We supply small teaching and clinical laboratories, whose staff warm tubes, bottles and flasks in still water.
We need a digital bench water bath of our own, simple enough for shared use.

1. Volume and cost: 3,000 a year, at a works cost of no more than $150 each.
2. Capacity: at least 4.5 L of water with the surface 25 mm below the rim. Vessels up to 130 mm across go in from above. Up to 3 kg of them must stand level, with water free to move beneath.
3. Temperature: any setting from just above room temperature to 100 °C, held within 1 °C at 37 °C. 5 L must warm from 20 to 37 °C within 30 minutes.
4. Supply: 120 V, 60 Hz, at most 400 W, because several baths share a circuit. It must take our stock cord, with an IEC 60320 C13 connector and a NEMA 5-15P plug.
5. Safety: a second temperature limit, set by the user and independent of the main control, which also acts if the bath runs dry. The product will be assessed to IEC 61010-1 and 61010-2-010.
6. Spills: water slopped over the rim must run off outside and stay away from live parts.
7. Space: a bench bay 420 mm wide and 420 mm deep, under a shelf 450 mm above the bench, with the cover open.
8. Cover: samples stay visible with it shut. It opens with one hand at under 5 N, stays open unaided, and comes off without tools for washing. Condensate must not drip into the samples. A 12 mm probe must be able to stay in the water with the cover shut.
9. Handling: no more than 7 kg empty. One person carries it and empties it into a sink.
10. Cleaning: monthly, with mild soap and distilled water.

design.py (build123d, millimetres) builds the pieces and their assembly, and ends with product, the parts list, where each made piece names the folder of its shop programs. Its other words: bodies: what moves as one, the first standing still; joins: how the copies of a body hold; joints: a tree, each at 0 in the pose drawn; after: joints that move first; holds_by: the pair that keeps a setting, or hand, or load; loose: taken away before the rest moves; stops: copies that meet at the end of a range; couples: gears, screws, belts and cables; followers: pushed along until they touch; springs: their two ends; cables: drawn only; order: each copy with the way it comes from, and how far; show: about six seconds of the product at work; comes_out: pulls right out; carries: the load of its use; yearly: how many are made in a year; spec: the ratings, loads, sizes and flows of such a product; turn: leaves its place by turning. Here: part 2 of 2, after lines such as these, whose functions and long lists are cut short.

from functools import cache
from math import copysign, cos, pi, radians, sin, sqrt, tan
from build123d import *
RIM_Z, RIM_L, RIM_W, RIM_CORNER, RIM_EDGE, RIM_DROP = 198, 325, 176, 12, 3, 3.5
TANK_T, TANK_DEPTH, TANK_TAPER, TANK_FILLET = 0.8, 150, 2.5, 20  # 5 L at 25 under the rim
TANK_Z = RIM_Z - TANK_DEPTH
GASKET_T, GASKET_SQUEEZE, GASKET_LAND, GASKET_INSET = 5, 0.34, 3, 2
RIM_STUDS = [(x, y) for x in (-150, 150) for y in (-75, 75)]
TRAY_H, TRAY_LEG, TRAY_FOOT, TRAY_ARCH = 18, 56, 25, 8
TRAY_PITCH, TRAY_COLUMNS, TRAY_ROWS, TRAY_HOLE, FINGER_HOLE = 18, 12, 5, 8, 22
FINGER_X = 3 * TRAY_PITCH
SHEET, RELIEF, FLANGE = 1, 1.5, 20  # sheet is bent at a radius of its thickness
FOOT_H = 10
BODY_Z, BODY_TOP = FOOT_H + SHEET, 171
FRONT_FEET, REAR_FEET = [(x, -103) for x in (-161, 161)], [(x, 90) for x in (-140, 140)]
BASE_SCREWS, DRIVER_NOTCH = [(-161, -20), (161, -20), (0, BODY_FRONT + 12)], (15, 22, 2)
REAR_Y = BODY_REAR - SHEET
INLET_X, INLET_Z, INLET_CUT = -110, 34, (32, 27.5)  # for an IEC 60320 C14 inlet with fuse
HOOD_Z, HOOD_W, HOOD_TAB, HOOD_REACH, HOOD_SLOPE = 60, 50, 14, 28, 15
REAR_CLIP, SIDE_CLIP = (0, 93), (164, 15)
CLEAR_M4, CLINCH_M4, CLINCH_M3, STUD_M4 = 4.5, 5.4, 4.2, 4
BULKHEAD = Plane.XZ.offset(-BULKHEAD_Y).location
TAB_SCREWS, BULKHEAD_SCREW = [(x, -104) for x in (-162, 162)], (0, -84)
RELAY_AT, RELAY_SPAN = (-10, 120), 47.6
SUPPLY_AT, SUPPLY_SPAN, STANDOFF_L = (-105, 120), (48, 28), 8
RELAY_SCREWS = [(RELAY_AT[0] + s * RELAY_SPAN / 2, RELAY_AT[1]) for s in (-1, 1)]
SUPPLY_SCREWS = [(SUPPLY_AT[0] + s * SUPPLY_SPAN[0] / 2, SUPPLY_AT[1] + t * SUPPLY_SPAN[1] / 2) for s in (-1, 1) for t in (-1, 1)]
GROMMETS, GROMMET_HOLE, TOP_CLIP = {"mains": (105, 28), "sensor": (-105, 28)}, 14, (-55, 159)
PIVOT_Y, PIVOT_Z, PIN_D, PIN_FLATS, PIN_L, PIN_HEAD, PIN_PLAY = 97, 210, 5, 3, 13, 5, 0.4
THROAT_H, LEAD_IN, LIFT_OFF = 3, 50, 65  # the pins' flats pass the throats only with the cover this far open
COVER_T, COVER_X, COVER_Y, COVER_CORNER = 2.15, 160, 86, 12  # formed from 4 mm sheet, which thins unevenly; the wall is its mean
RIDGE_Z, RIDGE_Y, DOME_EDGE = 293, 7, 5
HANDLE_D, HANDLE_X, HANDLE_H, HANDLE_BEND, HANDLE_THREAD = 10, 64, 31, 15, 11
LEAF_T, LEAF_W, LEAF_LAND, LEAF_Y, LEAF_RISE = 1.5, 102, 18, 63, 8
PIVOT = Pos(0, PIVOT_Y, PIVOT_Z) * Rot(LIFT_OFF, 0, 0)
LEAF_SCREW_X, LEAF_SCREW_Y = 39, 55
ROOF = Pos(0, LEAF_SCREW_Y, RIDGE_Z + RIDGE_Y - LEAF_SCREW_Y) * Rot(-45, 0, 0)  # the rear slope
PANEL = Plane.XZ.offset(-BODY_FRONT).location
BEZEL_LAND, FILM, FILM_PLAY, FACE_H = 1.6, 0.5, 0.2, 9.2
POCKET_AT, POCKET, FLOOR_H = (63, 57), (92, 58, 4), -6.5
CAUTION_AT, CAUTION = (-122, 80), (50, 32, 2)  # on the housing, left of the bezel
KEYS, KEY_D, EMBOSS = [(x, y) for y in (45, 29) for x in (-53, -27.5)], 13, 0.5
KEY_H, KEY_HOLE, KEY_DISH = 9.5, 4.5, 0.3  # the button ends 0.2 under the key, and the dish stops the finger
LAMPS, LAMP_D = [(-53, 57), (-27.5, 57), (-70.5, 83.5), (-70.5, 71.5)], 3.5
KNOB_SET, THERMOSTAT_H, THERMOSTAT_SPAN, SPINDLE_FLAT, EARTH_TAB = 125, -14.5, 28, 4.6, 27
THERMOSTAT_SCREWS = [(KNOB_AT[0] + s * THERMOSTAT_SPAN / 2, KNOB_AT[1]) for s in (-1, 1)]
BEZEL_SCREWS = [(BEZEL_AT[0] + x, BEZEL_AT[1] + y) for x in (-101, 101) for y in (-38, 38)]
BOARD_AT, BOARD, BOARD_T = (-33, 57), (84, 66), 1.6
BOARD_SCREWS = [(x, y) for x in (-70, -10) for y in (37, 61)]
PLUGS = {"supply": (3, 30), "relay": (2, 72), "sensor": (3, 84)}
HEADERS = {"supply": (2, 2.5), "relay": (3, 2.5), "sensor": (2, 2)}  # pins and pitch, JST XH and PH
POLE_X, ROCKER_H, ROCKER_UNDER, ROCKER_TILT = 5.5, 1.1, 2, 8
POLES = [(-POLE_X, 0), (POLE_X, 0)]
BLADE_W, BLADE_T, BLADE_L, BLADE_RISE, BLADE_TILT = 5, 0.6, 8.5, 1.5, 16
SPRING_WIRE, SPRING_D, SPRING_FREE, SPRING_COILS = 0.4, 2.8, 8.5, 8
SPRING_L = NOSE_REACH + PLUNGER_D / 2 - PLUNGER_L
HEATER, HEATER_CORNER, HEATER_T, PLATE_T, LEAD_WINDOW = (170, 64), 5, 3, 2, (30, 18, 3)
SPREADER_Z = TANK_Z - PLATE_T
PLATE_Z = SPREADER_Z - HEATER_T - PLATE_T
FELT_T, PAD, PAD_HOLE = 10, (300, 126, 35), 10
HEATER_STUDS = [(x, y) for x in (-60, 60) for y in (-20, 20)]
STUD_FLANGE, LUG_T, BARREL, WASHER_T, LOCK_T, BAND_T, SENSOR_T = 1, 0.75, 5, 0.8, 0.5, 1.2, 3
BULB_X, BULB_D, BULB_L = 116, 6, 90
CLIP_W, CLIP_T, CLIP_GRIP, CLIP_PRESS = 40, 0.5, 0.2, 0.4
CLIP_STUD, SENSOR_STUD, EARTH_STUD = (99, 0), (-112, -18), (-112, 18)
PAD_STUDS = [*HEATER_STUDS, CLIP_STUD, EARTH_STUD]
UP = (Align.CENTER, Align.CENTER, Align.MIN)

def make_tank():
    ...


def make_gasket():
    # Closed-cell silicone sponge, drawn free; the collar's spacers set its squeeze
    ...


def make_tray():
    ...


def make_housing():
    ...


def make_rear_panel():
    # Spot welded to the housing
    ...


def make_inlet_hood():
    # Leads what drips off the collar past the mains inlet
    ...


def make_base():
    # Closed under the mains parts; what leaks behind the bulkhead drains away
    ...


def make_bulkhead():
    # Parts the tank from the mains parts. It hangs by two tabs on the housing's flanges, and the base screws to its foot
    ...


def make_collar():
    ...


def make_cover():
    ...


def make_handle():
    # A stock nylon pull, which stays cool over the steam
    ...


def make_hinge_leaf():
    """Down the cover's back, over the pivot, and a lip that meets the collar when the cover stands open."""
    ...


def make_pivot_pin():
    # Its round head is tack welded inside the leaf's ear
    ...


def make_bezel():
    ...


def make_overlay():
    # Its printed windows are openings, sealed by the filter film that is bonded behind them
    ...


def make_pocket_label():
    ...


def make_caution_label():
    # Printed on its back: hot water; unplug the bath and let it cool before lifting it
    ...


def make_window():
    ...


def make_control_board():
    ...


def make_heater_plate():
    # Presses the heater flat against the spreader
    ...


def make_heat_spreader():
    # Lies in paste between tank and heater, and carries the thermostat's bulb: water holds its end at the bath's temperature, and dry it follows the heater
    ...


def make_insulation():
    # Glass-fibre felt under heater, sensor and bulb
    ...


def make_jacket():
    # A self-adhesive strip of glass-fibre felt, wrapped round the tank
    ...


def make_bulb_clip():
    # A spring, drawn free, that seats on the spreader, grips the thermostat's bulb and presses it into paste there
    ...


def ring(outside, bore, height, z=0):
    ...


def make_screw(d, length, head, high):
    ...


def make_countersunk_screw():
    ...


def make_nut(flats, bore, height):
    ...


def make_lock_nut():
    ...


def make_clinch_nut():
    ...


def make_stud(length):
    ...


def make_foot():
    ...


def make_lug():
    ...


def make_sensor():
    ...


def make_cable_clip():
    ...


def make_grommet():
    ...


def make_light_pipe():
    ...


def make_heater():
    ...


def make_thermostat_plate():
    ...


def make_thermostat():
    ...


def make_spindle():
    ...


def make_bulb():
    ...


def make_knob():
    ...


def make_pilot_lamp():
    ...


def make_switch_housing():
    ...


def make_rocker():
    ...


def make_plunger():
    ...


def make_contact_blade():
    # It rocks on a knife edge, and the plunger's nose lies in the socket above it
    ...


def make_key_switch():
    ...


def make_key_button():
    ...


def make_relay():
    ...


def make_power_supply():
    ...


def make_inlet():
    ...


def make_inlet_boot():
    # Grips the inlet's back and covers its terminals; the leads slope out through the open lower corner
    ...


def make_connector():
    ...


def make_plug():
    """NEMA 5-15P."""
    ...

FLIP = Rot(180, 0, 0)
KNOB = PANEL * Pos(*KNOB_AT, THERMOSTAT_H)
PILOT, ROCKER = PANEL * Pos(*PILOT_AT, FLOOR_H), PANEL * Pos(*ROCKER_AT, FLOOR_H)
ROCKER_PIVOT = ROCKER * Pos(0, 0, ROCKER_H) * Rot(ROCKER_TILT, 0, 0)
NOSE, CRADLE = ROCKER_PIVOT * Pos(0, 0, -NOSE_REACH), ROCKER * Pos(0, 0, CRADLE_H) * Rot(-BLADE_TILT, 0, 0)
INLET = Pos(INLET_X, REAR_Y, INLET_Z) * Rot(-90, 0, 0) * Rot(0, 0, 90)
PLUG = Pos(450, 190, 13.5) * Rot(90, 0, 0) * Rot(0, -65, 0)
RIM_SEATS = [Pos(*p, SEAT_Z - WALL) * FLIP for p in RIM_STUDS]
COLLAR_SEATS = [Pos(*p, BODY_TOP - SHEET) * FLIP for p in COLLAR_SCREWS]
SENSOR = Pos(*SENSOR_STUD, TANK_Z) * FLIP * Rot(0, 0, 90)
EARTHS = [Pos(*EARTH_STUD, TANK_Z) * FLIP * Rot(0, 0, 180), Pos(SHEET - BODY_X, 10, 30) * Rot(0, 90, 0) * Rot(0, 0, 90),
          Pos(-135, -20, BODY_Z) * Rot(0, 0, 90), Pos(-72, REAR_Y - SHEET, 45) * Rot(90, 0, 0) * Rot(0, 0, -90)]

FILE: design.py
EARTH_SEATS, RINGS = [p * Pos(0, 0, STUD_FLANGE) for p in EARTHS], (1, 3, 1, 1)
LUGS = [p * Pos(0, 0, WASHER_T + k * LUG_T) * Rot(0, 0, 90 * k) for p, n in zip(EARTH_SEATS, RINGS) for k in range(n)]
NUT_SEATS = [*[Pos(*p, PLATE_Z) * FLIP for p in HEATER_STUDS], SENSOR * Pos(0, 0, SENSOR_T + WASHER_T), Pos(*CLIP_STUD, SPREADER_Z - CLIP_T) * FLIP,
             *[p * Pos(0, 0, WASHER_T + n * LUG_T) for p, n in zip(EARTH_SEATS, RINGS)]]
COVER_SEATS = [p * Pos(s * x, 0, -COVER_T) * FLIP for p, x in ((Pos(0, 0, RIDGE_Z), HANDLE_X), (ROOF, LEAF_SCREW_X)) for s in (-1, 1)]
BANDS = [Pos(*REAR_CLIP, BODY_Z + SHEET) * Rot(0, 0, 90), Pos(*SIDE_CLIP, BODY_Z + SHEET), BULKHEAD * Pos(TOP_CLIP) * Rot(0, 0, 90)]
RELAY, SUPPLY = BULKHEAD * Pos(RELAY_AT), BULKHEAD * Pos(*SUPPLY_AT, STANDOFF_L - SHEET)
ON_WASHER = Pos(0, 0, WASHER_T)

if __name__ == "__main__":
    gasket, window, overlay, label, board = make_gasket(), make_window(), make_overlay(), make_pocket_label(), make_control_board()
    m4x6, m4x8, m4x12 = [make_screw(4, length, 8, 3.1) for length in (6, 8, 12)]
    m3x6, tapping, collar_screw, countersunk = make_screw(3, 6, 5.6, 2.4), make_screw(2.9, 8, 5.5, 2.4), make_screw(3.5, 13, 6.6, 2.9), make_countersunk_screw()
    nut, lock_nut, clinch, spacer = make_nut(7, 4, 3.2), make_lock_nut(), make_clinch_nut(), ring(CLINCH_M3, 3, STANDOFF_L)
    washer, lock_washer, retainer = ring(9, 4.3, WASHER_T), ring(8, 4.3, LOCK_T), ring(15, 4, 0.4)
    heater_stud, rim_stud, short_stud = [make_stud(length) for length in (20, 16, 10)]
    pin, clip_stud, grommet, pipe = make_pivot_pin(), Cylinder(2, 12, align=UP), make_grommet(), make_light_pipe()
    foot, lug, band, key_switch, key_button = make_foot(), make_lug(), make_cable_clip(), make_key_switch(), make_key_button()
    plunger, spring, blade = make_plunger(), ring(SPRING_D, SPRING_D - 2 * SPRING_WIRE, SPRING_L), make_contact_blade()
    assembly = Compound(children=[
        make_housing(),  # Housing-1
        make_rear_panel(),  # Rear panel-1
        Pos(INLET_X, REAR_Y, HOOD_Z) * make_inlet_hood(),  # Inlet hood-1
        make_bulkhead(),  # Bulkhead-1
        make_base(),  # Base-1
        make_collar(),  # Collar-1
        make_tank(),  # Tank-1
        Pos(0, 0, RIM_Z - TANK_T - GASKET_T) * gasket,  # Gasket-1
        Pos(0, 0, TANK_Z + TANK_T) * make_tray(),  # Tray-1
        make_cover(),  # Cover-1
        Pos(0, 0, RIDGE_Z) * make_handle(),  # Handle-1
        make_hinge_leaf(),  # Hinge leaf-1
        *[PIVOT * Pos(s * (LEAF_W / 2 - LEAF_T), 0) * Rot(0, s * 90, 0) * pin for s in (-1, 1)],  # Pivot pin
        *[p * washer for p in COVER_SEATS],  # Cover washer
        *[p * ON_WASHER * m4x12 for p in COVER_SEATS],  # Cover screw
        *[ROOF * Pos(s * LEAF_SCREW_X, 0, LEAF_T) * lock_nut for s in (-1, 1)],  # Lock nut
        PANEL * make_bezel(),  # Bezel-1
        PANEL * Pos(0, 0, FACE_H) * overlay,  # Overlay-1
        PANEL * Pos(0, 0, FACE_H - FILM) * window,  # Window-1
        *[PANEL * Pos(*p, FACE_H - FILM) * pipe for p in LAMPS],  # Light pipe
        PANEL * Pos(0, 0, FLOOR_H) * label,  # Pocket label-1
        PANEL * Pos(*CAUTION_AT) * make_caution_label(),  # Caution label-1
        PANEL * Pos(0, 0, -BOARD_T) * board,  # Control board-1
        *[PANEL * Pos(p) * key_switch for p in KEYS],  # Key switch
        *[PANEL * Pos(p) * key_button for p in KEYS],  # Key button
        *[PANEL * Pos(*p, -BOARD_T) * FLIP * tapping for p in BOARD_SCREWS],  # Panel screw
        *[PANEL * Pos(*p, -SHEET) * FLIP * tapping for p in BEZEL_SCREWS],  # Panel screw
        KNOB * make_thermostat_plate(),  # Thermostat plate-1
        KNOB * make_thermostat(),  # Thermostat-1
        KNOB * Rot(0, 0, -KNOB_SET) * make_spindle(),  # Spindle-1
        KNOB * Pos(0, 0, 9.5) * Rot(0, 0, -KNOB_SET) * make_knob(),  # Knob-1
        *[PANEL * Pos(*p, FLOOR_H - 0.12) * countersunk for p in THERMOSTAT_SCREWS],  # Thermostat screw
        PILOT * make_pilot_lamp(),  # Safety lamp-1
        ROCKER * make_switch_housing(),  # Power switch-1
        ROCKER_PIVOT * make_rocker(),  # Rocker-1
        *[ROCKER_PIVOT * Pos(*p, -SPRING_L) * spring for p in POLES],  # Plunger spring
        *[NOSE * Pos(p) * plunger for p in POLES],  # Plunger
        *[CRADLE * Pos(p) * blade for p in POLES],  # Contact blade
        Pos(0, 0, SPREADER_Z) * make_heat_spreader(),  # Heat spreader-1
        Pos(0, 0, SPREADER_Z - HEATER_T) * make_heater(),  # Heater-1
        Pos(0, 0, PLATE_Z) * make_heater_plate(),  # Heater plate-1
        Pos(0, 0, PLATE_Z - FELT_T) * make_insulation(),  # Insulation-1
        make_jacket(),  # Jacket-1
        *[Pos(*p, PLATE_Z - FELT_T) * FLIP * retainer for p in PAD_STUDS],  # Retainer
        Pos(BULB_X, 0, SPREADER_Z - BULB_D / 2) * Rot(90, 0, 0) * make_bulb(),  # Thermostat bulb-1
        make_bulb_clip(),  # Bulb clip-1
        SENSOR * make_sensor(),  # Sensor-1
        *[p * lug for p in LUGS],  # Earth terminal
        *[Pos(*p, TANK_Z) * FLIP * heater_stud for p in PAD_STUDS],  # Heater stud
        *[Pos(*p, RIM_Z - TANK_T) * FLIP * rim_stud for p in RIM_STUDS],  # Rim stud
        SENSOR * short_stud,  # Short stud-1
        *[p * short_stud for p in EARTHS[1:]],  # Earth stud
        *[p * lock_washer for p in NUT_SEATS],  # Lock washer
        *[p * Pos(0, 0, LOCK_T) * nut for p in NUT_SEATS],  # Nut
        *[p * washer for p in [*RIM_SEATS, *COLLAR_SEATS, SENSOR * Pos(0, 0, SENSOR_T), *EARTH_SEATS]],  # Washer
        *[p * ON_WASHER * lock_nut for p in RIM_SEATS],  # Lock nut
        *[p * ON_WASHER * collar_screw for p in COLLAR_SEATS],  # Collar screw
        *[Pos(*p, BODY_Z + SHEET) * clinch for p in [*FRONT_FEET, *BASE_SCREWS, *REAR_FEET, BULKHEAD_SCREW]],  # Clinch nut
        *[Pos(*p, BODY_TOP - SHEET) * FLIP * clinch for p in TAB_SCREWS],  # Clinch nut
        *[BULKHEAD * Pos(*p, -SHEET) * FLIP * clinch for p in RELAY_SCREWS],  # Clinch nut
        *[Pos(p) * foot for p in FRONT_FEET + REAR_FEET],  # Foot
        *[Pos(*p, FOOT_H - 2.8) * FLIP * m4x8 for p in FRONT_FEET + REAR_FEET],  # Foot screw
        *[Pos(*p, FOOT_H) * FLIP * m4x6 for p in [*BASE_SCREWS, BULKHEAD_SCREW]],  # Case screw
        *[Pos(*p, BODY_TOP + SHEET) * m4x6 for p in TAB_SCREWS],  # Case screw
        *[BULKHEAD * Pos(*p, 3) * m4x6 for p in RELAY_SCREWS],  # Case screw
        *[p * Pos(0, 0, -SHEET) * clip_stud for p in BANDS],  # Clip stud
        *[p * band for p in BANDS],  # Cable clip
        *[p * Pos(0, 0, 2 * BAND_T) * washer for p in BANDS],  # Washer
        *[p * Pos(0, 0, 2 * BAND_T) * ON_WASHER * lock_nut for p in BANDS],  # Lock nut
        *[BULKHEAD * Pos(p) * grommet for p in GROMMETS.values()],  # Grommet
        RELAY * make_relay(),  # Relay-1
        *[BULKHEAD * Pos(*p, -SHEET) * spacer for p in SUPPLY_SCREWS],  # Standoff
        SUPPLY * make_power_supply(),  # Power supply-1
        *[BULKHEAD * Pos(*p, STANDOFF_L - SHEET + BOARD_T) * m3x6 for p in SUPPLY_SCREWS],  # Supply screw
        INLET * make_inlet(),  # Inlet-1
        INLET * make_inlet_boot(),  # Inlet boot-1
        INLET * make_connector(),  # Cord connector-1
        PLUG * make_plug(),  # Plug-1
    ])


def copies(name, first, last):
    return [f"{name}-{n}" for n in range(first, last + 1)]


def put(names, way, travel=40):
    return {"put": [names] if isinstance(names, str) else names, "from": way, "travel": travel}


def at(place, x=0, y=0, z=0):
    return [round(v, 2) for v in (place * Pos(x, y, z)).position]


def wire(colour, d, *points, finish="plastic"):
    ways = [(Vector(b) - Vector(a)).normalized() for a, b in zip((points[0], *points), (*points[1:], points[-1]))]
    return {"d": d, "finish": f"{colour} {finish}".strip(), "through": [["frame", list(p), [round(v, 2) for v in way]] for p, way in zip(points, ways)]}


def relay_terminal(end, side):
    return at(RELAY, end * RELAY_SPAN / 2, side * 12.7, 18)


def supply_terminal(end, side):
    return at(SUPPLY, end * SUPPLY_SPAN[0] / 2, side * 4, 10)


def clipped(clip, side, way):
    """Where one wire of a pair enters and leaves a cable clip."""
    return [at(BANDS[clip], 1.2 * side - 10.5, way * y, 2.5 + BAND_T) for y in (-8, 8)]


def through(grommet, x, y):
    """Where a wire enters and leaves a grommet, on its way to the front."""
    return [at(BULKHEAD * Pos(GROMMETS[grommet]), x, y, z) for z in (-8, 7)]


def board_pad(plug, side):
    """Where a lead meets pin 1 (side -1) or pin 2 (side 1) of its header."""
    (x, y), (pins, pitch) = PLUGS[plug], HEADERS[plug]
    return [at(PANEL, x + (side + 2 - pins) * pitch / 2, y, z) for z in (-14, -BOARD_T)]


def made(folder, material, finish, **more):
    return {"folder": folder, "material": material, "finish": finish, **more}


def bought(name, material, finish, grams, **more):
    return {"bought": name, "material": material, "finish": finish, "grams": grams, **more}


def thread(male, d, pitch, z0, z1, x=0):
    return {"male": male, "d": d, "pitch": pitch, "from": [x, 0, z0], "to": [x, 0, z1]}


ABOVE, BELOW, FRONT, BEHIND, RIGHT, LEFT = [0, 0, 1], [0, 0, -1], [0, -1, 0], [0, 1, 0], [1, 0, 0], [-1, 0, 0]
STEEL, STAINLESS, PAINT = "steel DC01", "stainless steel 304", "#dfdfd8 paint"
THERMOSTAT = "safety thermostat with capillary and earth tab, 30 to 110 C, 250 V 16 A, 6 mm spindle, 270 degrees"
SWITCH = ("mains rocker switch, two poles, 250 V 16 A, snap-in 28.5 x 22, 5 N at the rocker's end, "
          f"with compression springs of wire {SPRING_WIRE}, outer {SPRING_D}, free length {SPRING_FREE}, {SPRING_COILS} active coils")
KEY, LAMP = "tactile switch 6 x 6 x 9.5, surface mount, 1.6 N", "panel indicator lamp 8 mm, snap-in, neon, 120 V AC, red"
LIVE, NEUTRAL = at(ROCKER, POLE_X, 0, -26), at(ROCKER, -POLE_X, 0, -26)
LIMIT_IN, LIMIT_OUT = at(KNOB, 10, 28, -21), at(KNOB, -10, 28, -21)
TANK_EARTH, TO_TANK, TO_BASE, TO_THERMOSTAT, BASE_EARTH, MAINS_EARTH = [at(p, 7 + BARREL, 0, 1.7) for p in (LUGS[0], LUGS[2], LUGS[1], *LUGS[3:])]
HEATER_LEADS = [(x, 0, PLATE_Z - 12) for x in (-6, 6)]
COIL = [(162 + k / 2, round(33 * sin(k * pi / 2)) - 20, 84 - round(33 * cos(k * pi / 2))) for k in range(15)]
TANK_STUDS = copies("Heater stud", 1, 6) + copies("Rim stud", 1, 4) + ["Short stud-1"]
KEY_NAMES = ["menu", "increase", "set", "decrease"]
PLUNGERS, SPRINGS, BLADES = [copies(name, 1, 2) for name in ("Plunger", "Plunger spring", "Contact blade")]

product = {
    "name": "Digital water bath, 5 L",
    "yearly": 3000,
    "pieces": {
        "Housing": made("housing", STEEL, PAINT),
        "Rear panel": made("rear_panel", STEEL, PAINT),
        "Inlet hood": made("inlet_hood", STEEL, PAINT),
        "Bulkhead": made("bulkhead", "galvanised steel DX51D", "zinc steel"),  # bare, and earthed by its three screws
        "Base": made("base", STEEL, PAINT),
        "Collar": made("collar", "PC V0", "#5b7697 plastic"),
        "Tank": made("tank", STAINLESS, "stainless steel"),
        "Gasket": made("gasket", "foam", "grey foam"),
        "Tray": made("tray", STAINLESS, "stainless steel"),
        "Cover": made("cover", "PC", "clear grey"),
        "Hinge leaf": made("hinge_leaf", STAINLESS, "stainless steel"),
        "Pivot pin": made("pivot_pin", STAINLESS, "stainless steel"),
        "Bezel": made("bezel", "ABS V0", "#6c809e plastic"),
        "Overlay": made("overlay", "PET", "#36485f plastic", flexible=True),
        "Pocket label": made("pocket_label", "PET", "#36485f plastic"),
        "Caution label": made("caution_label", "PET", "#e5b92e plastic"),
        "Window": made("window", "PC", "#a5706e translucent plastic"),
        "Control board": made("control_board", "FR4", "green"),
        "Heater plate": made("heater_plate", "aluminium 5052-H32", "aluminium"),
        "Heat spreader": made("heat_spreader", "aluminium 5052-H32", "aluminium"),
        "Insulation": made("insulation", "felt", "white felt"),
        "Jacket": made("jacket", "felt", "white felt"),
        "Bulb clip": made("bulb_clip", "phosphor bronze", "bronze", flexible=True),
        "Handle": bought("nylon bow pull, 10 mm, 128 centres, M4 inserts", "pa6", "#c4c5c2 plastic", 18, threads=[thread(False, 4, 0.7, 0, HANDLE_THREAD, s * HANDLE_X) for s in (-1, 1)]),
        "Heater": bought("mica heating plate 120 V 300 W with thermal fuse 260 C, 170 x 64, two silicone leads potted into its block", "stainless steel", "stainless steel", 130),
        "Sensor": bought("NTC thermistor 10 k, surface probe in an aluminium block 24 x 12 x 3", "aluminium", "aluminium", 2.5),  # bedded in thermal paste, as the relay is
        "Thermostat plate": bought(THERMOSTAT, "zinc steel", "zinc steel", 13, threads=[thread(False, 4, 0.7, 0, -1.5, s * THERMOSTAT_SPAN / 2) for s in (-1, 1)]),
        "Thermostat": bought(THERMOSTAT, "phenolic plastic", "white plastic", 52),
        "Spindle": bought(THERMOSTAT, "zinc steel", "zinc steel", 6),
        "Thermostat bulb": bought("bulb 6 x 90 of the capillary thermostat", "copper", "copper", 22),  # one unit with the thermostat, listed apart because it is fitted later
        "Knob": bought("control knob for shaft 6 mm D, 15 x 17, skirt 20, black", "abs", "matt black plastic", 2.4),
        "Safety lamp": bought(LAMP, "pc", "#3a1214 plastic", 2),
        "Light pipe": bought("press-in light pipe 3 x 7, frosted face", "pc", "clear", 0.06),
        "Power switch": bought(SWITCH, "pa66", "black plastic", 9.9),
        "Rocker": bought(SWITCH, "pa66", "black plastic", 3.6),
        "Plunger": bought(SWITCH, "pa66", "white plastic", 0.04),
        "Plunger spring": bought(SWITCH, "spring steel", "spring steel", 0.07),
        "Contact blade": bought(SWITCH, "brass", "silver", 0.45),
        "Key switch": bought(KEY, "pa6", "black plastic", 0.25),
        "Key button": bought(KEY, "pom", "grey plastic", 0.1),
        "Relay": bought("solid state relay 10 A, 24 to 380 V AC, control 3 to 32 V DC", "potted plastic on aluminium", "white plastic", 103),
        "Power supply": bought("open frame power supply 100-240 V to 5 V, 1 A, 5 W, with its input fuse", "circuit board", "green circuit board", 28),
        "Inlet": bought("IEC appliance inlet C14, 10 A, with fuse 4 A, snap-in, 1 mm panel", "pa6", "black plastic", 17),
        "Inlet boot": bought("flame-retardant silicone boot for the inlet's back, 27 deep, moulded to order", "rubber", "black rubber", 5.5, flexible=True),
        "Cord connector": bought("IEC C13 connector, moulded on the mains cord", "rubber", "black rubber", 25),
        "Plug": bought("mains plug NEMA 5-15P, moulded on a three-core cord, 125 V 10 A", "rubber", "black rubber", 27),
        "Earth terminal": bought("uninsulated crimp ring terminal for an M4 stud, 1 to 2.5 mm2", "copper, tinned", "tin", 0.6),
        "Cable clip": bought("nylon cable clip for a 5 mm bundle and an M4 screw", "pa6", "black plastic", 0.6),
        "Foot": bought("screw-on rubber foot with a moulded-in washer, 20 across, 10 high, for M4", "rubber", "black rubber", 3.4),
        "Grommet": bought("rubber grommet for a 14 mm hole, 14 x 10, 1 mm panel", "rubber", "black rubber", 1, flexible=True),
        **{name: bought(f"weld stud M4 x {length}, ISO 13918 PT, stainless A2", STAINLESS, "stainless steel", grams, threads=[thread(True, 4, 0.7, 2, length)])
           for name, length, grams in (("Heater stud", 20, 1.7), ("Rim stud", 16, 1.4), ("Short stud", 10, 1))},
        "Earth stud": bought("weld stud M4 x 10, ISO 13918 PT, steel 4.8, copper plated", "mild steel S235", "copper plated steel", 1, threads=[thread(True, 4, 0.7, 2, 10)]),
        "Lock washer": bought("toothed lock washer DIN 6797 A 4.3", "spring steel", "zinc steel", 0.15),
        "Retainer": bought("push-on retaining clip for a 4 mm stud, 15 across", "spring steel", "zinc steel", 0.5),
        "Cover screw": {"bought": "ISO7045 M4x12", "material": STAINLESS, "finish": "stainless steel"},  # with a nylon locking patch; 0.4 N m
        "Cover washer": {"bought": "NYLON M4"},
        "Lock nut": {"bought": "ISO10511 M4", "material": STAINLESS, "finish": "stainless steel"},  # 0.4 N m, as they clamp plastic
        "Case screw": {"bought": "ISO7045 M4x6"},
        "Foot screw": {"bought": "ISO7045 M4x8"},
        "Supply screw": {"bought": "ISO7045 M3x6"},
        "Thermostat screw": {"bought": "ISO10642 M4x12"},
        "Panel screw": {"bought": "TAPPING 2.9x8"},
        "Collar screw": {"bought": "TAPPING 3.5x13"},
        "Nut": {"bought": "ISO4032 M4"},
        "Washer": {"bought": "ISO7089 M4"},
        "Clinch nut": {"bought": "CLINCH M4"},
        "Clip stud": {"bought": "STUD M4x12"},
        "Standoff": {"bought": "STANDOFF M3x8"},
    },
    "bodies": {
        "frame": ["Housing-1"],
        "cover": ["Cover-1", "Handle-1", "Hinge leaf-1", *copies("Pivot pin", 1, 2), *copies("Cover screw", 1, 4), *copies("Cover washer", 1, 4), *copies("Lock nut", 1, 2)],
        "tray": ["Tray-1"],
        "knob": ["Knob-1", "Spindle-1"],
        "rocker": ["Rocker-1", *SPRINGS],
        **{name.lower(): [name] for name in PLUNGERS + BLADES},
        "connector": ["Cord connector-1"],
        **{name: [button] for name, button in zip(KEY_NAMES, copies("Key button", 1, 4))},
    },
    "joins": [
        *[[stud, "Tank-1", "weld"] for stud in TANK_STUDS],  # capacitor discharge
        ["Earth stud-1", "Housing-1", "weld"], ["Earth stud-2", "Base-1", "weld"], ["Earth stud-3", "Rear panel-1", "weld"],
        ["Rear panel-1", "Housing-1", "weld"], ["Inlet hood-1", "Rear panel-1", "weld"],  # spot welds
        *[[nut, "Housing-1", "press"] for nut in [*copies("Clinch nut", 1, 5), *copies("Clinch nut", 9, 10), "Clip stud-2"]],
        *[[nut, "Rear panel-1", "press"] for nut in [*copies("Clinch nut", 6, 7), "Clip stud-1"]],
        *[[nut, "Bulkhead-1", "press"] for nut in ["Clinch nut-8", *copies("Clinch nut", 11, 12), *copies("Standoff", 1, 4), "Clip stud-3"]],
        *[[grommet, "Bulkhead-1", "snap"] for grommet in copies("Grommet", 1, 2)],
        *[[pipe, "Bezel-1", "press"] for pipe in copies("Light pipe", 1, 4)],
        *[[pin, "Hinge leaf-1", "weld"] for pin in copies("Pivot pin", 1, 2)],
        *[[clip, stud, "clamp"] for clip, stud in zip(copies("Retainer", 1, 6), copies("Heater stud", 1, 6))],
        *[[film, "Bezel-1", "glue"] for film in ("Overlay-1", "Pocket label-1", "Window-1")],
        ["Overlay-1", "Window-1", "glue"], ["Jacket-1", "Tank-1", "glue"],
        *[[switch, "Control board-1", "solder"] for switch in copies("Key switch", 1, 4)],
        ["Bulb clip-1", "Thermostat bulb-1", "clamp"], ["Knob-1", "Spindle-1", "press"],
        ["Power switch-1", "Bezel-1", "snap"], ["Safety lamp-1", "Bezel-1", "snap"], ["Inlet-1", "Rear panel-1", "snap"],
        ["Inlet boot-1", "Inlet-1", "press"], ["Caution label-1", "Housing-1", "glue"],
    ],
    "joints": [
        # The cover balances at 72 degrees: its weight, not a hand, holds it on either stop
        {"name": "lid", "type": "hinge", "on": "frame", "moves": "cover", "at": [0, PIVOT_Y, PIVOT_Z], "axis": LEFT, "range": [0, 90], "holds_by": "hand"},
        {"name": "tray", "type": "slide", "on": "frame", "moves": "tray", "at": [0, 0, TANK_Z], "axis": ABOVE, "range": [0, 360], "loose": True, "after": {"lid": 90}},  # it has no guide and lifts right out
        {"name": "safety", "type": "hinge", "on": "frame", "moves": "knob", "at": at(KNOB), "axis": BEHIND, "range": [-135 - KNOB_SET, 135 - KNOB_SET], "holds_by": ["Spindle-1", "Thermostat plate-1"]},
        {"name": "power", "type": "hinge", "on": "frame", "moves": "rocker", "at": at(ROCKER_PIVOT), "axis": LEFT, "range": [0, 2 * ROCKER_TILT], "holds_by": ["Plunger-1", "Contact blade-1"]},
        *[{"name": name.lower(), "type": "slide", "on": "rocker", "moves": name.lower(), "at": at(NOSE, *p), "axis": [round(v, 4) for v in Plane(NOSE).z_dir], "range": [0, 0.5]}
          for name, p in zip(PLUNGERS, POLES)],
        *[{"name": name.lower(), "type": "hinge", "on": "frame", "moves": name.lower(), "at": at(CRADLE, *p), "axis": RIGHT, "range": [0, 2 * BLADE_TILT]} for name, p in zip(BLADES, POLES)],
        {"name": "cord", "type": "slide", "on": "frame", "moves": "connector", "at": at(INLET), "axis": BEHIND, "range": [0, 20], "comes_out": True, "holds_by": ["Cord connector-1", "Inlet-1"]},
        *[{"name": name, "type": "slide", "on": "frame", "moves": name, "at": at(PANEL, *p), "axis": BEHIND, "range": [0, 0.25]} for name, p in zip(KEY_NAMES, KEYS)],
    ],
    "stops": [{"joint": "lid", "at": 0, "between": ["Cover-1", "Tank-1"]}, {"joint": "lid", "at": 90, "between": ["Hinge leaf-1", "Collar-1"]},
              {"joint": "power", "at": 0, "between": ["Rocker-1", "Power switch-1"]}, {"joint": "power", "at": 2 * ROCKER_TILT, "between": ["Contact blade-1", "Power switch-1"]}],
    "couples": [{"follows": blade.lower(), "drive": "power", "ratio": BLADE_TILT / ROCKER_TILT, "between": [blade, plunger]} for plunger, blade in zip(PLUNGERS, BLADES)],
    "followers": [{"joint": plunger.lower(), "between": [plunger, blade], "toward": -1} for plunger, blade in zip(PLUNGERS, BLADES)],
    "springs": [{"copy": spring, "from": ["rocker", at(ROCKER_PIVOT, *p)], "to": [plunger.lower(), at(ROCKER_PIVOT, *p, -SPRING_L)]} for spring, plunger, p in zip(SPRINGS, PLUNGERS, POLES)],
    "cables": [
        {"d": 7.8, "finish": "black rubber", "through": [
            ["connector", at(INLET, 0, 5, 50), BEHIND], ["frame", [-190, 190, 60], [-1, 0, 1]], ["frame", [-215, 170, 170], ABOVE], ["frame", [-150, 170, 246], RIGHT],
            ["frame", [30, 175, 150], [1, 0, -1]], ["frame", [180, 140, 10], [1, -0.5, 0]], ["frame", [290, 105, 4], [1, 0.3, 0]], ["frame", at(PLUG, z=46), [2, 1, 0]]]},
        # Live: inlet and fuse, switch, safety thermostat, relay, heater. Neutral: heater, switch, inlet.
        # IEC 60320 C14: seen from outside with the earth pin up, the left pin is live
        *[wire(colour, 2.4, at(INLET, -7 * s, 3, -30), (-85, 72, 24 + 3 * s), *clipped(0, s, -1), (115 + s, 70 + s, 18), *clipped(1, s, -1), (128 + s, -45, 20),
               *through("mains", 2 * s, -2), (106 + 2 * s, -110, 48), at(ROCKER, POLE_X * s, 10, -26)) for colour, s in (("black", 1), ("white", -1))],
        wire("black", 2.4, LIVE, (94, -104, 60), (88, -103, 84), (55, -106, 90), LIMIT_IN),
        wire("black", 2.4, LIMIT_OUT, (31, -108, 90), (28, -115, 104), relay_terminal(1, -1)),
        wire("black", 2.4, relay_terminal(1, 1), (50, -114, 130), (104, -106, 95), (112, -108, 45), *through("mains", 2, 2)[::-1], (70, -40, 22), (14, -4, 20), HEATER_LEADS[1], finish="silicone"),
        wire("white", 2.4, HEATER_LEADS[0], (-6, -8, 20), (50, -50, 22), *through("mains", -2, 2), (90, -107, 42), NEUTRAL, finish="silicone"),
        wire("black", 1.3, at(PILOT, 1.6, 0, -23), (45, -108, 76), LIMIT_IN),  # the lamp lies across the thermostat's contact
        wire("black", 1.3, at(PILOT, -1.6, 0, -23), (38, -108, 76), LIMIT_OUT),
        # From the switch to the 5 V supply
        *[wire(colour, 2.4, tab, (83 + 12 * s, -102, 80), (70 + s, -102, 140), *clipped(2, s, 1), (-132 - s, -104, 148 + s), (-140 - s, -116, 130), supply_terminal(-1, -s))
          for colour, s, tab in (("black", 1, LIVE), ("white", -1, NEUTRAL))],
        # Earth: the inlet's lead has a stud of its own; leads go from the housing to the base, with slack, to the tank and to the thermostat
        wire("green", 2.4, at(INLET, 0, 7, -30), (-105, 68, 34), (-80, 80, 24), MAINS_EARTH),
        wire("green", 2.4, TO_BASE, (-160, 38, 26), (-110, 50, 18), (-50, 30, 16), (-90, 10, 16), (-130, 8, 16), BASE_EARTH),
        wire("green", 2.4, TO_TANK, (-163, 12, 47), (-150, 18, 45), TANK_EARTH, finish="silicone"),
        wire("green", 2.4, TO_THERMOSTAT, (-160, -30, 26), (-120, -72, 26), *through("sensor", 0, -2), (-85, -112, 22), (0, -108, 30), (14, -108, 44), at(KNOB, -EARTH_TAB, 0, -12)),

        # Low voltage: supply, relay and sensor to the board
        *[wire(colour, 1.4, supply_terminal(1, s), (-70 + s, -118, 100), (-20, -120, 38 + s), *board_pad("supply", s)) for colour, s in (("red", -1), ("blue", 1))],
        *[wire(colour, 1.4, relay_terminal(-1, s), (-48 - s, -118, 104), (-20, -122, 74 + s), *board_pad("relay", s)) for colour, s in (("red", -1), ("blue", 1))],
        *[wire("yellow", 1.2, at(SENSOR, 18, s, SENSOR_T / 2), (-110 + s, -66, 45), *through("sensor", s, 2), (-90 + s, -112, 55), (-20, -122, 84 + s), *board_pad("sensor", s), finish="silicone")
          for s in (-1, 1)],
        wire("copper", 1.5, at(KNOB, 10, -18, -24), (66, -112, 18), (135, -116, 20), (162, -96, 32), *COIL, (167, -54, 85), (158, -62, 46), (126, -66, 45),
             (BULB_X, -BULB_L / 2, SPREADER_Z - BULB_D / 2), finish=""),
    ],
    "order": [
        {"put": ["Housing-1"]},
        {"put": ["Clinch nut-1", "Clinch nut-3"], "path": [[0, 0, 10], [30, 0, 0], [0, 0, -40]]},
        {"put": ["Clinch nut-2", "Clinch nut-4", "Clinch nut-5"], "path": [[0, 0, 10], [-30, 30, 0], [0, 0, -40]]},
        *[{"put": [name], "path": [[0, 0, -10], [way, 0, 0], [0, 0, 40]]} for name, way in (("Clinch nut-9", 30), ("Clinch nut-10", -30))],
        put("Clip stud-2", BELOW), {"put": ["Earth stud-1"], "path": [[40, 0, 0], [0, 0, -60]]},
        {"group": "rear", "steps": [
            {"put": ["Rear panel-1"]}, put(copies("Clinch nut", 6, 7), ABOVE, 170), put("Clip stud-1", BELOW), put("Inlet hood-1", BEHIND), put("Earth stud-3", FRONT)]},
        put("@rear", BELOW, 180),
        *[{"put": [name], "path": [[40, 0, 0], [0, 0, -60]]} for name in ("Washer-11", *copies("Earth terminal", 2, 4), "Lock washer-8", "Nut-8")],
        *[{"put": [name], "path": [[0, -40, 0], [0, 0, -60]]} for name in ("Washer-13", "Earth terminal-6", "Lock washer-10", "Nut-10")],
        *[{"put": names, "path": [[0, 0, 20], [-30, -30, 0], [0, 0, -60]]} for names in (copies("Cable clip", 1, 2), copies("Washer", 14, 15), copies("Lock nut", 7, 8))],
        put("Inlet-1", BEHIND, 70),
        {"put": ["Inlet boot-1"], "path": [[0, -40, 0], [0, 0, -60]]},
        {"group": "board", "steps": [{"put": ["Control board-1"]}, *[put(list(pair), FRONT) for pair in zip(copies("Key switch", 1, 4), copies("Key button", 1, 4))]]},
        {"group": "panel", "steps": [
            {"put": ["Bezel-1"]}, put("@board", BEHIND), put(copies("Panel screw", 1, 4), BEHIND),
            put(["Thermostat plate-1", "Thermostat-1", "Spindle-1"], BEHIND), put(copies("Thermostat screw", 1, 2), FRONT),
            *[put(name, FRONT, 50) for name in (copies("Light pipe", 1, 4), "Window-1", "Overlay-1", "Pocket label-1", "Safety lamp-1")],
            put(["Power switch-1", "Rocker-1", *PLUNGERS, *SPRINGS, *BLADES], FRONT, 50), put("Knob-1", FRONT)]},
        put("@panel", FRONT, 60), {"put": copies("Panel screw", 5, 8), "path": [[0, 40, 0], [0, 0, -110]]},
        put("Caution label-1", FRONT),
        {"group": "bulkhead", "steps": [
            {"put": ["Bulkhead-1"]}, put("Clinch nut-8", ABOVE, 170), put([*copies("Clinch nut", 11, 12), *copies("Standoff", 1, 4), "Clip stud-3"], BEHIND),
            *[put(names, FRONT) for names in (["Relay-1", "Power supply-1", "Cable clip-3", *copies("Grommet", 1, 2)], "Washer-16",
                                              ["Lock nut-9", *copies("Case screw", 7, 8), *copies("Supply screw", 1, 4)])]]},
        {"put": ["@bulkhead"], "path": [[0, 6, 0], [0, 0, 180]]}, put(copies("Case screw", 5, 6), ABOVE),
        {"group": "tank", "steps": [
            {"put": ["Tank-1"]}, put(TANK_STUDS, BELOW),
            *[put(names, BELOW) for names in ("Heat spreader-1", "Heater-1", "Heater plate-1", "Sensor-1", "Washer-9", copies("Lock washer", 1, 5), copies("Nut", 1, 5))],
            *[put(names, BELOW, 200) for names in ("Gasket-1", "Collar-1", copies("Washer", 1, 4), copies("Lock nut", 3, 6), "Jacket-1")]]},
        put("@tank", ABOVE, 200),
        *[put(names, BELOW, 200) for names in (copies("Washer", 5, 8), copies("Collar screw", 1, 4), "Thermostat bulb-1", "Bulb clip-1", "Washer-10", "Earth terminal-1",
                                               copies("Lock washer", 6, 7), copies("Nut", 6, 7), "Insulation-1", copies("Retainer", 1, 6))],
        {"group": "base", "steps": [{"put": ["Base-1"]}, *[put(name, ABOVE) for name in ("Earth stud-2", "Washer-12", "Earth terminal-5", "Lock washer-9", "Nut-9")]]},
        put("@base", BELOW), put(copies("Foot", 1, 4), BELOW), put(copies("Foot screw", 1, 4) + copies("Case screw", 1, 4), BELOW),
        put("Tray-1", ABOVE, 170),
        {"group": "cover", "steps": [
            {"put": ["Hinge leaf-1"]}, *[{"put": [name], "path": [[way, 0, 0], [0, 0, -30]]} for name, way in (("Pivot pin-1", 20), ("Pivot pin-2", -20))],
            put("Cover-1", [0, -1, -1], 8),
            *[put(copies(name, 3, 4), [0, -1, -1], 15) for name in ("Cover washer", "Cover screw")], put(copies("Lock nut", 1, 2), [0, 1, 1]),
            put("Handle-1", ABOVE), *[put(copies(name, 1, 2), BELOW) for name in ("Cover washer", "Cover screw")]]},
        {**put("@cover", ABOVE), "turn": {"at": at(PIVOT), "axis": LEFT, "angle": LIFT_OFF}},
        put("Cord connector-1", BEHIND), put("Plug-1", ABOVE),
    ],
    "show": [{"move": {"power": 16}, "seconds": 0.5}, {"light": True, "seconds": 0.5}, {"move": {"safety": -120}, "seconds": 1},
             {"move": {"lid": 90}, "seconds": 1.5}, {"move": {"tray": 160}, "seconds": 1}, {"move": {"tray": 0}, "seconds": 1}, {"move": {"lid": 0}, "seconds": 1.5}],
    "carries": [{"on": ["Tank-1"], "newtons": 60}, {"on": ["Tray-1"], "newtons": 30}],  # full to the rim; two full litre bottles in shallow water
    "spec": {
        "volts": 120, "watts": 300, "range_c": [20, 100], "hot": {"Heater-1": 180},
        "wetted": ["Tank-1", "Tray-1", "Cover-1"], "meets": ["water"], "mates": [],  # the cover meets steam; vessels only stand on the tray
        "acts": [
            {"act": "open the cover", "joint": "lid", "from": 0, "to": 90, "grip": "Handle-1", "at": [0, 0, RIDGE_Z + HANDLE_H], "hold": "Housing-1",
             "by": [], "curve": [[0, 2.1], [30, 1.5], [72, 0], [90, -0.7]], "source": "worked"},
            {"act": "lift the tray", "joint": "tray", "from": 0, "to": 160, "grip": "Tray-1", "at": [FINGER_X - FINGER_HOLE / 2, 0, TANK_Z + TRAY_H], "hold": "Housing-1",
             "by": [], "curve": [[0, 2], [160, 2]], "source": "worked"},
            {"act": "switch on", "joint": "power", "from": 0, "to": 16, "grip": "Rocker-1", "at": at(ROCKER_PIVOT, 0, 8, 2.5), "hold": "Housing-1",
             "by": [*SPRINGS, *[list(pair) for pair in zip(PLUNGERS, BLADES)]], "curve": [[0, 7.6], [4, 4.3], [8, 1.2], [12, -2], [15.5, -4.8], [16, 6]],
             "source": "worked from the springs; the data sheet gives 5 N at the rocker's end"},
            # The finger bears on the overlay's key, which moves 0.2 before it meets the button
            {"act": "key press", "joint": "menu", "from": 0, "to": 0.25, "grip": "Key button-1", "at": at(PANEL, *KEYS[0], KEY_H), "hold": "Housing-1",
             "by": ["dome of the bought switch", "film over it"], "curve": [[0, 0.8], [0.15, 3.3], [0.2, 3], [0.25, 4]], "source": "worked: the switch's 1.6 N, and the film"},
            {"act": "knob: set the safety limit", "joint": "safety", "from": 0, "to": -120, "grip": "Knob-1", "at": at(KNOB, z=21), "hold": "Housing-1",
             "by": ["friction of the bought thermostat"], "curve": [[0, 70], [-5, 55], [-120, 55]], "source": "usual for such thermostats"},
            {"act": "shut the cover", "joint": "lid", "from": 90, "to": 0, "grip": "Handle-1", "at": [0, 0, RIDGE_Z + HANDLE_H], "hold": "Housing-1",
             "by": [], "curve": [[90, 0.7], [72, 0], [30, -1.5], [0, -2.1]], "source": "worked"},
            {"act": "unplug the cord", "joint": "cord", "from": 0, "to": 20, "grip": "Cord connector-1", "at": at(INLET, 0, 5, 18), "hold": "Housing-1",
             "by": ["contact springs of the bought connector"], "curve": [[0, 25], [2, 20], [11, 15], [12, 5], [15, 0], [20, 0]], "source": "IEC 60320, 10 to 50 N"},
        ],
    },
}
